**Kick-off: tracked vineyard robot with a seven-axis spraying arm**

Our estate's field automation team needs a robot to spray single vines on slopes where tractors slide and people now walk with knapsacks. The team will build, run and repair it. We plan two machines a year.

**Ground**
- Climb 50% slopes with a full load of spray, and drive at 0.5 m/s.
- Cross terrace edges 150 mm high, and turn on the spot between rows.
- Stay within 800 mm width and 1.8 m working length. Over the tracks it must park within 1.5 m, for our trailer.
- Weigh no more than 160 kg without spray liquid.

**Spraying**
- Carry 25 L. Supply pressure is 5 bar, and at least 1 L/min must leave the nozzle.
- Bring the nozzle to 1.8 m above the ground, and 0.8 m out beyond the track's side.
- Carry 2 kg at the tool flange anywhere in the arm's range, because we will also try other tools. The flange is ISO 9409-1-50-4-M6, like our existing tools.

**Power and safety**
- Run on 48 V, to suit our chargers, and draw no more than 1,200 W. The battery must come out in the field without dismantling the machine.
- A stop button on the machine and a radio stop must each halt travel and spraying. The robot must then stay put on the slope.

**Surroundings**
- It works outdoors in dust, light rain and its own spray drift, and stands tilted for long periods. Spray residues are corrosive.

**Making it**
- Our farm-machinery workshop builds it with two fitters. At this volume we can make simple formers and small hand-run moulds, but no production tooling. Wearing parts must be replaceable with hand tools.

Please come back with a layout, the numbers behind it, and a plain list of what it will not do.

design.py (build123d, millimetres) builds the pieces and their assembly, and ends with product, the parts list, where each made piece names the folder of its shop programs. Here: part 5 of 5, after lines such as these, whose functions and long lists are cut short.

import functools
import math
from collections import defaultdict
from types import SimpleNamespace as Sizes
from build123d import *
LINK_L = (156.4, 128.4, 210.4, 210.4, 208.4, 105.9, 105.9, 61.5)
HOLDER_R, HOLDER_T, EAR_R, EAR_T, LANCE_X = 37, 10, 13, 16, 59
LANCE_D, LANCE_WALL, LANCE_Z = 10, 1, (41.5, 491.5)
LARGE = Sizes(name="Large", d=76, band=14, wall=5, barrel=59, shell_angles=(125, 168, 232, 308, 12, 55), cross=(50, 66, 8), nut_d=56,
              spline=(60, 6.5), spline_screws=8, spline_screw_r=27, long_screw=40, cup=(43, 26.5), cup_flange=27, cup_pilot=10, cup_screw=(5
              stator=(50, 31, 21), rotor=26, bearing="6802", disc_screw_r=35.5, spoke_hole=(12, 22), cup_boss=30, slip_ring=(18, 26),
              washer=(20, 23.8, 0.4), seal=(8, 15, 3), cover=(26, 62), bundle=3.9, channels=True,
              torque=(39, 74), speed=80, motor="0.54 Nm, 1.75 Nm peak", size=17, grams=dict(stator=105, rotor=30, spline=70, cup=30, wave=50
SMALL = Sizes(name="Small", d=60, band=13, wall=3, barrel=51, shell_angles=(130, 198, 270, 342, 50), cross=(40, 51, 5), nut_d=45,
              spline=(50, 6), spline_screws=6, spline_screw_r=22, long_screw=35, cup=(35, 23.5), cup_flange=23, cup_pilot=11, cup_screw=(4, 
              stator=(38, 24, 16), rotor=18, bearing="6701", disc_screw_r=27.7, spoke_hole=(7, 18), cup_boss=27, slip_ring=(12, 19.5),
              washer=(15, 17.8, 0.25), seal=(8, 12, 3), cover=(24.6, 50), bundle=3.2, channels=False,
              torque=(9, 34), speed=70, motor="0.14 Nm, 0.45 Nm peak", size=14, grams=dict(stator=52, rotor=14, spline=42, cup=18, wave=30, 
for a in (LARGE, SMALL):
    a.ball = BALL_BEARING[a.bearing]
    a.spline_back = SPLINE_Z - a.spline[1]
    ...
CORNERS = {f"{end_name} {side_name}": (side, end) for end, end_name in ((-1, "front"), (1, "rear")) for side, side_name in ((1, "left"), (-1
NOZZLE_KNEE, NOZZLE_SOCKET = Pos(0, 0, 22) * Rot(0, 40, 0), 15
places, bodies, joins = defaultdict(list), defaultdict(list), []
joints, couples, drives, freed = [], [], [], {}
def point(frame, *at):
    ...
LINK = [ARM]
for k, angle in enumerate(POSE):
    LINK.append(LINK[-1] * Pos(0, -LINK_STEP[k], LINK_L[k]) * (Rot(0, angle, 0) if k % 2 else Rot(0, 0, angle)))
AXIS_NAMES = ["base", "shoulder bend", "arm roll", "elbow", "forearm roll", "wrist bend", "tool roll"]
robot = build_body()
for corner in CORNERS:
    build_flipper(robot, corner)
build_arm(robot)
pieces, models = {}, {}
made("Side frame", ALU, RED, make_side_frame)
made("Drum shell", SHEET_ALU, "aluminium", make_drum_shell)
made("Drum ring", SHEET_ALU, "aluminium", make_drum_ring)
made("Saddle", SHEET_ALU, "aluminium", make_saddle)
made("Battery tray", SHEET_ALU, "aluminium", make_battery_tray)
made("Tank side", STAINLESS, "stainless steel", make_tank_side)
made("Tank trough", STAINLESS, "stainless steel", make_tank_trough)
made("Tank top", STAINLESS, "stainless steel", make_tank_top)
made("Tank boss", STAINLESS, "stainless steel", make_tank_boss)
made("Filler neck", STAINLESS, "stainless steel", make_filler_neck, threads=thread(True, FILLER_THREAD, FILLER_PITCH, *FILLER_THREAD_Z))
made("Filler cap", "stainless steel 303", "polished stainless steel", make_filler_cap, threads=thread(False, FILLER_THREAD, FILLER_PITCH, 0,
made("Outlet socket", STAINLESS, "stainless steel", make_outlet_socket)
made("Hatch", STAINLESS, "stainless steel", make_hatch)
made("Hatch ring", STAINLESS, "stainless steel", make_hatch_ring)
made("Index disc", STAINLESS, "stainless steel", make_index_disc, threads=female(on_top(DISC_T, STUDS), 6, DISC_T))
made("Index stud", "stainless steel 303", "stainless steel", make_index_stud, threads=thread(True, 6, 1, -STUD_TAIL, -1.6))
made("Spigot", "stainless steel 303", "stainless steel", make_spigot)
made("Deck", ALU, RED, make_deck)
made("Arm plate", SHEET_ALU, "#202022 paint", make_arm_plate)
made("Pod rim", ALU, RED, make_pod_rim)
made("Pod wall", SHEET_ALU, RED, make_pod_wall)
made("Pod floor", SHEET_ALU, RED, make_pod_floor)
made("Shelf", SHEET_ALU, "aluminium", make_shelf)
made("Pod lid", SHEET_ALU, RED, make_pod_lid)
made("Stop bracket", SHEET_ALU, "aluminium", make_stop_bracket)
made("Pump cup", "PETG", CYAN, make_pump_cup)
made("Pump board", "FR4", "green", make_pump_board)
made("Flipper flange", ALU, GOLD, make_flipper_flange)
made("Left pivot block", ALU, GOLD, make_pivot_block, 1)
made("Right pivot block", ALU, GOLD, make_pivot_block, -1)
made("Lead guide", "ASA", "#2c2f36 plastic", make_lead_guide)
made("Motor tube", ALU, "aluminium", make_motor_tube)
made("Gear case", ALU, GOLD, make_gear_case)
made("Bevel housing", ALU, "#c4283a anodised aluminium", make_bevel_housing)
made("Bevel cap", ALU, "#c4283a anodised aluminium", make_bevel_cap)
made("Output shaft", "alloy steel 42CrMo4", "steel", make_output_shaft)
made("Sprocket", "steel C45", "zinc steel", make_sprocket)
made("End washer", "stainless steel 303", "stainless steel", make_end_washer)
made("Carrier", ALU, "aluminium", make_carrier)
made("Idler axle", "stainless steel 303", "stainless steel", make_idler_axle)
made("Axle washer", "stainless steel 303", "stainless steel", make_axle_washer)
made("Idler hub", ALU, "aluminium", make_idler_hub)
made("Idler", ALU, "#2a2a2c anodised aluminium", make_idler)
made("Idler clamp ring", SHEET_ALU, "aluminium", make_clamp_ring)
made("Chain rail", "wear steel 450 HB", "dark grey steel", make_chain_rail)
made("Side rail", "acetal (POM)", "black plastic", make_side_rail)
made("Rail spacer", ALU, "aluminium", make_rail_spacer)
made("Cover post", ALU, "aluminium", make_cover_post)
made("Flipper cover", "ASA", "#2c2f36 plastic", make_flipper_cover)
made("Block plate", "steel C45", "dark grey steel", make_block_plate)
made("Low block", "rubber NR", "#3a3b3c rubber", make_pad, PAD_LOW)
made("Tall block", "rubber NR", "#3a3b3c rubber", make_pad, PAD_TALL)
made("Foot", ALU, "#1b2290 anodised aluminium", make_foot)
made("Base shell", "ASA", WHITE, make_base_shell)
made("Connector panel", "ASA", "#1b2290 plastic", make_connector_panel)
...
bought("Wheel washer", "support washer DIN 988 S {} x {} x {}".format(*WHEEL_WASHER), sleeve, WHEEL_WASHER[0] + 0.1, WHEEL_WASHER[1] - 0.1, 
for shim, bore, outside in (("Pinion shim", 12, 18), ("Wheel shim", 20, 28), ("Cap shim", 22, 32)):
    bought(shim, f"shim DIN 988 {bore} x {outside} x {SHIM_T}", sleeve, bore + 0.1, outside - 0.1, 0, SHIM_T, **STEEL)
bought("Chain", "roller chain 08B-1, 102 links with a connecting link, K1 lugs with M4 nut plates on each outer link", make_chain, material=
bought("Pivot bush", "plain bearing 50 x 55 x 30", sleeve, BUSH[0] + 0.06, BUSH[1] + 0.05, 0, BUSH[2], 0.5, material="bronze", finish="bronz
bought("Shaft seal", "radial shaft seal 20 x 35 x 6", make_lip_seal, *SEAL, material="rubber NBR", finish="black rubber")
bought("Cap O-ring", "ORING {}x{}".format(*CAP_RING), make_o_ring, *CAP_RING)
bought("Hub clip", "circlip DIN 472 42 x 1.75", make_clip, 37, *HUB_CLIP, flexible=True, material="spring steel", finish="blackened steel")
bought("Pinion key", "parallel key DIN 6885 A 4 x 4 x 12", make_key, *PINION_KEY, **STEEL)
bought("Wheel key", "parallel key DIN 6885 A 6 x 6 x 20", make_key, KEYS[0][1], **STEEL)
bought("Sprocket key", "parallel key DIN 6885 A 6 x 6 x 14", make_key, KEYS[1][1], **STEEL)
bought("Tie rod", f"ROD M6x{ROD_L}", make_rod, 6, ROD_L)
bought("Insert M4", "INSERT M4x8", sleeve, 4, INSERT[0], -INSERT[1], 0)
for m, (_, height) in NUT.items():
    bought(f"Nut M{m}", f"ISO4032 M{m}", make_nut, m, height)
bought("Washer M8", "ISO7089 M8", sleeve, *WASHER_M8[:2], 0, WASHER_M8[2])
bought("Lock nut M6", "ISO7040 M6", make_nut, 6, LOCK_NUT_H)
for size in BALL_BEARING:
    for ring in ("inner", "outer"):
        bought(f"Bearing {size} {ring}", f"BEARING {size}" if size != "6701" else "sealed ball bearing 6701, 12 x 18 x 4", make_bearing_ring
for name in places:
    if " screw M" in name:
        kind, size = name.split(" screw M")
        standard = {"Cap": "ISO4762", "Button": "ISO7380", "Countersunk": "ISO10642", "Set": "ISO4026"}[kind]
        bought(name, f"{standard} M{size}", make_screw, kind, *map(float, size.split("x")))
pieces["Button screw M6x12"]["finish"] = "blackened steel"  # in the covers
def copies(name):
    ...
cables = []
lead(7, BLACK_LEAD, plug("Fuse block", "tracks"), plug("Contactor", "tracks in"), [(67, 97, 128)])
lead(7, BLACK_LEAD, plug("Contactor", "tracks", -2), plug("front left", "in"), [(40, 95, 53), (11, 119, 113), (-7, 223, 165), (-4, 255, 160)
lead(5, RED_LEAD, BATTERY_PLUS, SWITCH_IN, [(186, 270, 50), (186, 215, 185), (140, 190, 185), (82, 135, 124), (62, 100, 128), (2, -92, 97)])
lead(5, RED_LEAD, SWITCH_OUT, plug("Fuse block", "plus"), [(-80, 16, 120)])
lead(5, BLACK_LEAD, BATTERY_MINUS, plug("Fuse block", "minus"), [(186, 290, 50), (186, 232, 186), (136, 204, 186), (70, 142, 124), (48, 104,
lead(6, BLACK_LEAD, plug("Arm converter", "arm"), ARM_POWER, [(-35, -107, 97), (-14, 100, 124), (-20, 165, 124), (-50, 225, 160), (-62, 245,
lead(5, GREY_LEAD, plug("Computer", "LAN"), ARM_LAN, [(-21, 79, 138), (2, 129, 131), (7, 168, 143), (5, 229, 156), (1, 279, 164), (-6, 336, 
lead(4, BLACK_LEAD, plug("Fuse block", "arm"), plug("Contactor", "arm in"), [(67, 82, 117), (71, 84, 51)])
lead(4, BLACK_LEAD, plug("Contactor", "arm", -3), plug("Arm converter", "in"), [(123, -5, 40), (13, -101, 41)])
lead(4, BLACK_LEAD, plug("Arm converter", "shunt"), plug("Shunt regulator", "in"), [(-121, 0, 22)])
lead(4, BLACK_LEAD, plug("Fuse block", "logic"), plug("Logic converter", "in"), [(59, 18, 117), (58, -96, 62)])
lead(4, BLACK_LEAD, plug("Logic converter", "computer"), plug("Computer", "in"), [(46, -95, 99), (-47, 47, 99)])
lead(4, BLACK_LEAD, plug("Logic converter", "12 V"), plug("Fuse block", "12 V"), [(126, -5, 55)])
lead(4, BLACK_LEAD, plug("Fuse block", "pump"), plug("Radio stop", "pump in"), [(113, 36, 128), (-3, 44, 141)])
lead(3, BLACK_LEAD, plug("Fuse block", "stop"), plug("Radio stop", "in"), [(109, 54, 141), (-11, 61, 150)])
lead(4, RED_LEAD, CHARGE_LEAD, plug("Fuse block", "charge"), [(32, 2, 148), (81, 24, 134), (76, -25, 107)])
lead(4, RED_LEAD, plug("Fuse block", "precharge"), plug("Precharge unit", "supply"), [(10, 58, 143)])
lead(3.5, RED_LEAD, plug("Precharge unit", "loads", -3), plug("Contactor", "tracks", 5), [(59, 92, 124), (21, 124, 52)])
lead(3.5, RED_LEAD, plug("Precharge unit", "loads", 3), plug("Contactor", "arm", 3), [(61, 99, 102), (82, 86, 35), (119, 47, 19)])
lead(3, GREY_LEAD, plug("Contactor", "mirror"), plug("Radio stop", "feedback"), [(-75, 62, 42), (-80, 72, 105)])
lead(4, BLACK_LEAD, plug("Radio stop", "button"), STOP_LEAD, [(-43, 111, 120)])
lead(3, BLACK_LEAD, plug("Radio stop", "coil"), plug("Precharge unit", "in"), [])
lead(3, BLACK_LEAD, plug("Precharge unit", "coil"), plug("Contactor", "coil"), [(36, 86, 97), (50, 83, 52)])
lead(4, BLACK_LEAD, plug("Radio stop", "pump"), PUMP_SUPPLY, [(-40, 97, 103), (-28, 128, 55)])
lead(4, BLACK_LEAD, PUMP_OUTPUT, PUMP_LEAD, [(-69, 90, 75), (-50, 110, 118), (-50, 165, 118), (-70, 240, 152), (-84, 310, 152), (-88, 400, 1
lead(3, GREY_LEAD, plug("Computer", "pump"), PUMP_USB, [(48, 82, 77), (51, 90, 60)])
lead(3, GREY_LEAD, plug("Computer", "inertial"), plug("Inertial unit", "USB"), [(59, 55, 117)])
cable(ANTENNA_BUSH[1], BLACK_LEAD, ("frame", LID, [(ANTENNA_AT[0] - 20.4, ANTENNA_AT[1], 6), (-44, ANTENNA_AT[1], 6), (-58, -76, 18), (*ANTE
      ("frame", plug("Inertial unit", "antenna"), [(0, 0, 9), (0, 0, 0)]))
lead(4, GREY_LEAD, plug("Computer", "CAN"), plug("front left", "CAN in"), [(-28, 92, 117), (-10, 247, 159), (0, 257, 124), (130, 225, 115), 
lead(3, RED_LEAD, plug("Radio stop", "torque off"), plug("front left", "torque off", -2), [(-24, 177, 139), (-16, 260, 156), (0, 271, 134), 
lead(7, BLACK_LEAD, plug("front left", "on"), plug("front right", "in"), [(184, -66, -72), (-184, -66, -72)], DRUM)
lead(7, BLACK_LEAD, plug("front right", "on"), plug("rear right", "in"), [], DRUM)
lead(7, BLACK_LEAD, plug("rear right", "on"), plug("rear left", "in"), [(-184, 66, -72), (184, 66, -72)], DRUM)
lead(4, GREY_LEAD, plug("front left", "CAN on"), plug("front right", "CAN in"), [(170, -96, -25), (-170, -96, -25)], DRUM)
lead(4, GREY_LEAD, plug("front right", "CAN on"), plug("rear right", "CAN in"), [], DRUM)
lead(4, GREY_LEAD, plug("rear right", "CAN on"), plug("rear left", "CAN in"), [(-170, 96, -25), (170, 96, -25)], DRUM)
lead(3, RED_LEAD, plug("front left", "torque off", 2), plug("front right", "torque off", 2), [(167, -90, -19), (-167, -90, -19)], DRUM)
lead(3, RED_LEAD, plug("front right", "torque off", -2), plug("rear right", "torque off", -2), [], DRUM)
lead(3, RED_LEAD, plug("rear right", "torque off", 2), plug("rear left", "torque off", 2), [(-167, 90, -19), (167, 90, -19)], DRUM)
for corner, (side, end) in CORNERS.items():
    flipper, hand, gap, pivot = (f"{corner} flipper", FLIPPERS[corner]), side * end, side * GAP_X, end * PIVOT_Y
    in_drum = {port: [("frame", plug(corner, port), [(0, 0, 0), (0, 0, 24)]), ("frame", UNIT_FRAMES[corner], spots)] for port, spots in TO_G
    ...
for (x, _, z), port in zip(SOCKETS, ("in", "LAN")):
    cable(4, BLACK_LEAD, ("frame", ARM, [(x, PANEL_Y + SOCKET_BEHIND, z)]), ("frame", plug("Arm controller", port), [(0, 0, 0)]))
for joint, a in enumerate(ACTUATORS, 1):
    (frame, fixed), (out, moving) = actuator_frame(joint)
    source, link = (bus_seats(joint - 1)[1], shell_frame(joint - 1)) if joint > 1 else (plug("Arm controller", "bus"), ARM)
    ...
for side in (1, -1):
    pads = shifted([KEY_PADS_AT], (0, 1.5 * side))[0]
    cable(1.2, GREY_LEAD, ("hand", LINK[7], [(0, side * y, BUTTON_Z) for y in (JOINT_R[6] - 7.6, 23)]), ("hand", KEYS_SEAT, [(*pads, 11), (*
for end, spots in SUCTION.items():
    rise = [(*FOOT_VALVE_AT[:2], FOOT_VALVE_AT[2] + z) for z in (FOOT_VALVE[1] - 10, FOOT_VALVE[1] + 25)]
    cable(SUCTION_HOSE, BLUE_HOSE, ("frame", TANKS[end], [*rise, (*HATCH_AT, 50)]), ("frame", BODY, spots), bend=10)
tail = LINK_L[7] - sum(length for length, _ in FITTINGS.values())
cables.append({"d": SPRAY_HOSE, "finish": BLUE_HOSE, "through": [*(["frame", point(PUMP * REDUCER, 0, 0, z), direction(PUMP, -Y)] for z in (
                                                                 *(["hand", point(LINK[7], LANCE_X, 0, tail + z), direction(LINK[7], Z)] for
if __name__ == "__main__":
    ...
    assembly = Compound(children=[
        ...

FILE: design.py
        *copies("Axle washer"),  # Axle washer
        *copies("Idler hub"),  # Idler hub
        *copies("Idler"),  # Idler
        *copies("Idler clamp ring"),  # Idler clamp ring
        *copies("Chain rail"),  # Chain rail
        *copies("Side rail"),  # Side rail
        *copies("Rail spacer"),  # Rail spacer
        *copies("Cover post"),  # Cover post
        *copies("Flipper cover"),  # Flipper cover
        *copies("Block plate"),  # Block plate
        *copies("Low block"),  # Low block
        *copies("Tall block"),  # Tall block
        *copies("Foot"),  # Foot
        *copies("Base shell"),  # Base shell
        *copies("Connector panel"),  # Connector panel
        *copies("Shoulder shell"),  # Shoulder shell
        *copies("Inner arm shell"),  # Inner arm shell
        *copies("Outer arm shell"),  # Outer arm shell
        *copies("Forearm shell"),  # Forearm shell
        *copies("Wrist shell"),  # Wrist shell
        *copies("Cover band 92"),  # Cover band 92
        *copies("End ring 92"),  # End ring 92
        *copies("Cover band 86"),  # Cover band 86
        *copies("End ring 86"),  # End ring 86
        *copies("Cover band 70"),  # Cover band 70
        *copies("End ring 70"),  # End ring 70
        *copies("Interface"),  # Interface
        *copies("Lance holder"),  # Lance holder
        *copies("Lance"),  # Lance
        *copies("Joint board"),  # Joint board
        *copies("Lead bridge"),  # Lead bridge
        *copies("Large joint housing"),  # Large joint housing
        *copies("Large nose nut"),  # Large nose nut
        *copies("Large output ring"),  # Large output ring
        *copies("Large motor case"),  # Large motor case
        *copies("Large motor cap"),  # Large motor cap
        *copies("Large wire tube"),  # Large wire tube
        *copies("Large standing tube"),  # Large standing tube
        *copies("Large grease cover"),  # Large grease cover
        *copies("Large gear seal"),  # Large gear seal
        *copies("Large wave washer"),  # Large wave washer
        *copies("Large torque disc"),  # Large torque disc
        *copies("Large rotor shaft"),  # Large rotor shaft
        *copies("Large stator"),  # Large stator
        *copies("Large rotor"),  # Large rotor
        *copies("Large circular spline"),  # Large circular spline
        *copies("Large flexspline"),  # Large flexspline
        *copies("Large wave generator"),  # Large wave generator
        *copies("Large cross bearing inner"),  # Large cross bearing inner
        *copies("Large cross bearing outer"),  # Large cross bearing outer
        *copies("Large gap O-ring"),  # Large gap O-ring
        *copies("Large rotor magnet"),  # Large rotor magnet
        *copies("Large slip ring brushes"),  # Large slip ring brushes
        *copies("Large slip ring rotor"),  # Large slip ring rotor
        *copies("Small joint housing"),  # Small joint housing
        *copies("Small nose nut"),  # Small nose nut
        *copies("Small output ring"),  # Small output ring
        *copies("Small motor case"),  # Small motor case
        *copies("Small motor cap"),  # Small motor cap
        *copies("Small wire tube"),  # Small wire tube
        *copies("Small standing tube"),  # Small standing tube
        *copies("Small grease cover"),  # Small grease cover
        *copies("Small gear seal"),  # Small gear seal
        *copies("Small wave washer"),  # Small wave washer
        *copies("Small torque disc"),  # Small torque disc
        *copies("Small rotor shaft"),  # Small rotor shaft
        *copies("Small stator"),  # Small stator
        *copies("Small rotor"),  # Small rotor
        *copies("Small circular spline"),  # Small circular spline
        *copies("Small flexspline"),  # Small flexspline
        *copies("Small wave generator"),  # Small wave generator
        *copies("Small cross bearing inner"),  # Small cross bearing inner
        *copies("Small cross bearing outer"),  # Small cross bearing outer
        *copies("Small gap O-ring"),  # Small gap O-ring
        *copies("Small rotor magnet"),  # Small rotor magnet
        *copies("Small slip ring brushes"),  # Small slip ring brushes
        *copies("Small slip ring rotor"),  # Small slip ring rotor
        *copies("Output encoder head"),  # Output encoder head
        *copies("Output code disc"),  # Output code disc
        *copies("Bus socket"),  # Bus socket
        *copies("Dowel 3"),  # Dowel 3
        *copies("Dowel 2.5"),  # Dowel 2.5
        *copies("Torque gauge"),  # Torque gauge
        *copies("Joint board spacer"),  # Joint board spacer
        *copies("Thermal pad"),  # Thermal pad
        *copies("Lead tie"),  # Lead tie
        *copies("Holder sleeve"),  # Holder sleeve
        *copies("Pump board spacer"),  # Pump board spacer
        *copies("Arm controller"),  # Arm controller
        *copies("Power socket"),  # Power socket
        *copies("Ethernet socket"),  # Ethernet socket
        *copies("Wrist button"),  # Wrist button
        *copies("Panel nut"),  # Panel nut
        *copies("Switch nut"),  # Switch nut
        *copies("Main switch"),  # Main switch
        *copies("Charging socket"),  # Charging socket
        *copies("Antenna"),  # Antenna
        *copies("Stop box"),  # Stop box
        *copies("Stop button"),  # Stop button
        *copies("Battery"),  # Battery
        *copies("Battery plug"),  # Battery plug
        *copies("Track drive"),  # Track drive
        *copies("Arm converter"),  # Arm converter
        *copies("Logic converter"),  # Logic converter
        *copies("Contactor"),  # Contactor
        *copies("Shunt regulator"),  # Shunt regulator
        *copies("Fuse block"),  # Fuse block
        *copies("Precharge unit"),  # Precharge unit
        *copies("Computer"),  # Computer
        *copies("Inertial unit"),  # Inertial unit
        *copies("Radio stop"),  # Radio stop
        *copies("Shelf post"),  # Shelf post
        *copies("Lid post"),  # Lid post
        *copies("Pump"),  # Pump
        *copies("Grommet"),  # Grommet
        *copies("Cable bush"),  # Cable bush
        *copies("Antenna bush"),  # Antenna bush
        *copies("Hose tee"),  # Hose tee
        *copies("Hose reducer"),  # Hose reducer
        *copies("Foot valve"),  # Foot valve
        *copies("Breather valve"),  # Breather valve
        *copies("Cap gasket"),  # Cap gasket
        *copies("Hatch gasket"),  # Hatch gasket
        *copies("Drain plug"),  # Drain plug
        *copies("Gland nut"),  # Gland nut
        *copies("Tank shim"),  # Tank shim
        *copies("Hose gland"),  # Hose gland
        *copies("Nozzle"),  # Nozzle
        *copies("Lance coupling"),  # Lance coupling
        *copies("Adaptor"),  # Adaptor
        *copies("Check valve"),  # Check valve
        *copies("Line filter"),  # Line filter
        *copies("Hose fitting"),  # Hose fitting
        *copies("Gearhead"),  # Gearhead
        *copies("Gearhead shaft"),  # Gearhead shaft
        *copies("Track motor"),  # Track motor
        *copies("Track brake"),  # Track brake
        *copies("Track encoder"),  # Track encoder
        *copies("Bevel pinion"),  # Bevel pinion
        *copies("Bevel wheel"),  # Bevel wheel
        *copies("Wheel washer"),  # Wheel washer
        *copies("Pinion shim"),  # Pinion shim
        *copies("Wheel shim"),  # Wheel shim
        *copies("Cap shim"),  # Cap shim
        *copies("Chain"),  # Chain
        *copies("Pivot bush"),  # Pivot bush
        *copies("Shaft seal"),  # Shaft seal
        *copies("Cap O-ring"),  # Cap O-ring
        *copies("Hub clip"),  # Hub clip
        *copies("Pinion key"),  # Pinion key
        *copies("Wheel key"),  # Wheel key
        *copies("Sprocket key"),  # Sprocket key
        *copies("Tie rod"),  # Tie rod
        *copies("Insert M4"),  # Insert M4
        *copies("Nut M4"),  # Nut M4
        *copies("Nut M6"),  # Nut M6
        *copies("Washer M8"),  # Washer M8
        *copies("Lock nut M6"),  # Lock nut M6
        *copies("Bearing 6004 inner"),  # Bearing 6004 inner
        *copies("Bearing 6004 outer"),  # Bearing 6004 outer
        *copies("Bearing 6002 inner"),  # Bearing 6002 inner
        *copies("Bearing 6002 outer"),  # Bearing 6002 outer
        *copies("Bearing 6802 inner"),  # Bearing 6802 inner
        *copies("Bearing 6802 outer"),  # Bearing 6802 outer
        *copies("Bearing 6701 inner"),  # Bearing 6701 inner
        *copies("Bearing 6701 outer"),  # Bearing 6701 outer
        *copies("Button screw M4x10"),  # Button screw M4x10
        *copies("Button screw M4x12"),  # Button screw M4x12
        *copies("Button screw M5x10"),  # Button screw M5x10
        *copies("Button screw M6x12"),  # Button screw M6x12
        *copies("Button screw M6x20"),  # Button screw M6x20
        *copies("Cap screw M2x6"),  # Cap screw M2x6
        *copies("Cap screw M2x8"),  # Cap screw M2x8
        *copies("Cap screw M2x16"),  # Cap screw M2x16
        *copies("Cap screw M2.5x8"),  # Cap screw M2.5x8
        *copies("Cap screw M3x16"),  # Cap screw M3x16
        *copies("Cap screw M3x30"),  # Cap screw M3x30
        *copies("Cap screw M3x12"),  # Cap screw M3x12
        *copies("Cap screw M3x35"),  # Cap screw M3x35
        *copies("Cap screw M3x40"),  # Cap screw M3x40
        *copies("Cap screw M4x6"),  # Cap screw M4x6
        *copies("Cap screw M4x10"),  # Cap screw M4x10
        *copies("Cap screw M4x16"),  # Cap screw M4x16
        *copies("Cap screw M4x25"),  # Cap screw M4x25
        *copies("Cap screw M5x12"),  # Cap screw M5x12
        *copies("Cap screw M5x25"),  # Cap screw M5x25
        *copies("Cap screw M6x12"),  # Cap screw M6x12
        *copies("Cap screw M6x16"),  # Cap screw M6x16
        *copies("Cap screw M6x20"),  # Cap screw M6x20
        *copies("Cap screw M8x18"),  # Cap screw M8x18
        *copies("Cap screw M8x30"),  # Cap screw M8x30
        *copies("Cap screw M8x45"),  # Cap screw M8x45
        *copies("Countersunk screw M3x8"),  # Countersunk screw M3x8
        *copies("Countersunk screw M3x10"),  # Countersunk screw M3x10
        *copies("Countersunk screw M4x16"),  # Countersunk screw M4x16
        *copies("Countersunk screw M5x16"),  # Countersunk screw M5x16
        *copies("Countersunk screw M5x25"),  # Countersunk screw M5x25
        *copies("Countersunk screw M6x16"),  # Countersunk screw M6x16
        *copies("Countersunk screw M6x22"),  # Countersunk screw M6x22
        *copies("Countersunk screw M6x25"),  # Countersunk screw M6x25
        *copies("Set screw M4x4"),  # Set screw M4x4
        *copies("Set screw M8x25"),  # Set screw M8x25
        *copies("Set screw M8x30"),  # Set screw M8x30
    ])

    poses = [(-12, 40, 10, 45, -12, -20, 20), (-20, 85, 18, 15, -25, 35, 45), (18, 35, -14, 50, 15, -25, -25), (10, 80, -8, 10, 10, 40, -40), (0,) * 7]
    show = [{"move": {**dict(zip(AXIS_NAMES, angles)), **{f"{corner} sprocket": side * 720 * k for corner, (side, _) in CORNERS.items()}}, "seconds": 1.3} for k, angles in enumerate(poses, 1)]
    product = {
        "name": "Tracked vineyard robot with a seven-axis spraying arm",
        "yearly": 2,
        "pieces": pieces,
        "bodies": {"frame": [], **{name: members for name, members in bodies.items() if name != "frame"}},
        "joins": joins,
        "joints": joints,
        "couples": couples,
        "drives": drives,
        "tools": [{"on": "Interface-1", "at": point(LINK[7], 0, 0, LINK_L[7]), "payload_kg": 2}],
        "cables": cables,
        "order": robot.steps,
        "show": show,
        # Ring and disc are bolted up, their two dowel holes are reamed through both, and the pair is marked and kept together
        "tolerances": {"together": [[f"{a.name} output ring", f"{a.name} torque disc"] for a in (LARGE, SMALL)]},
        "carries": [{"on": ["Tank trough-1", "Tank trough-2"], "newtons": 300}],
        "spec": {
            "grams": 120000,
            "volts": 48,
            "watts": 1200,
            "mates": [["Interface-1", "PCD 50"]],
            "flows": [{"of": "water", "bar": 5, "bore": 1.5, "in": point(LINK[7], LANCE_X, 0, tail + 3), "out": point(LINK[7] * Pos(LANCE_X, 0, LANCE_Z[1]) * NOZZLE_KNEE, 0, 0, 22)}],
        },
    }
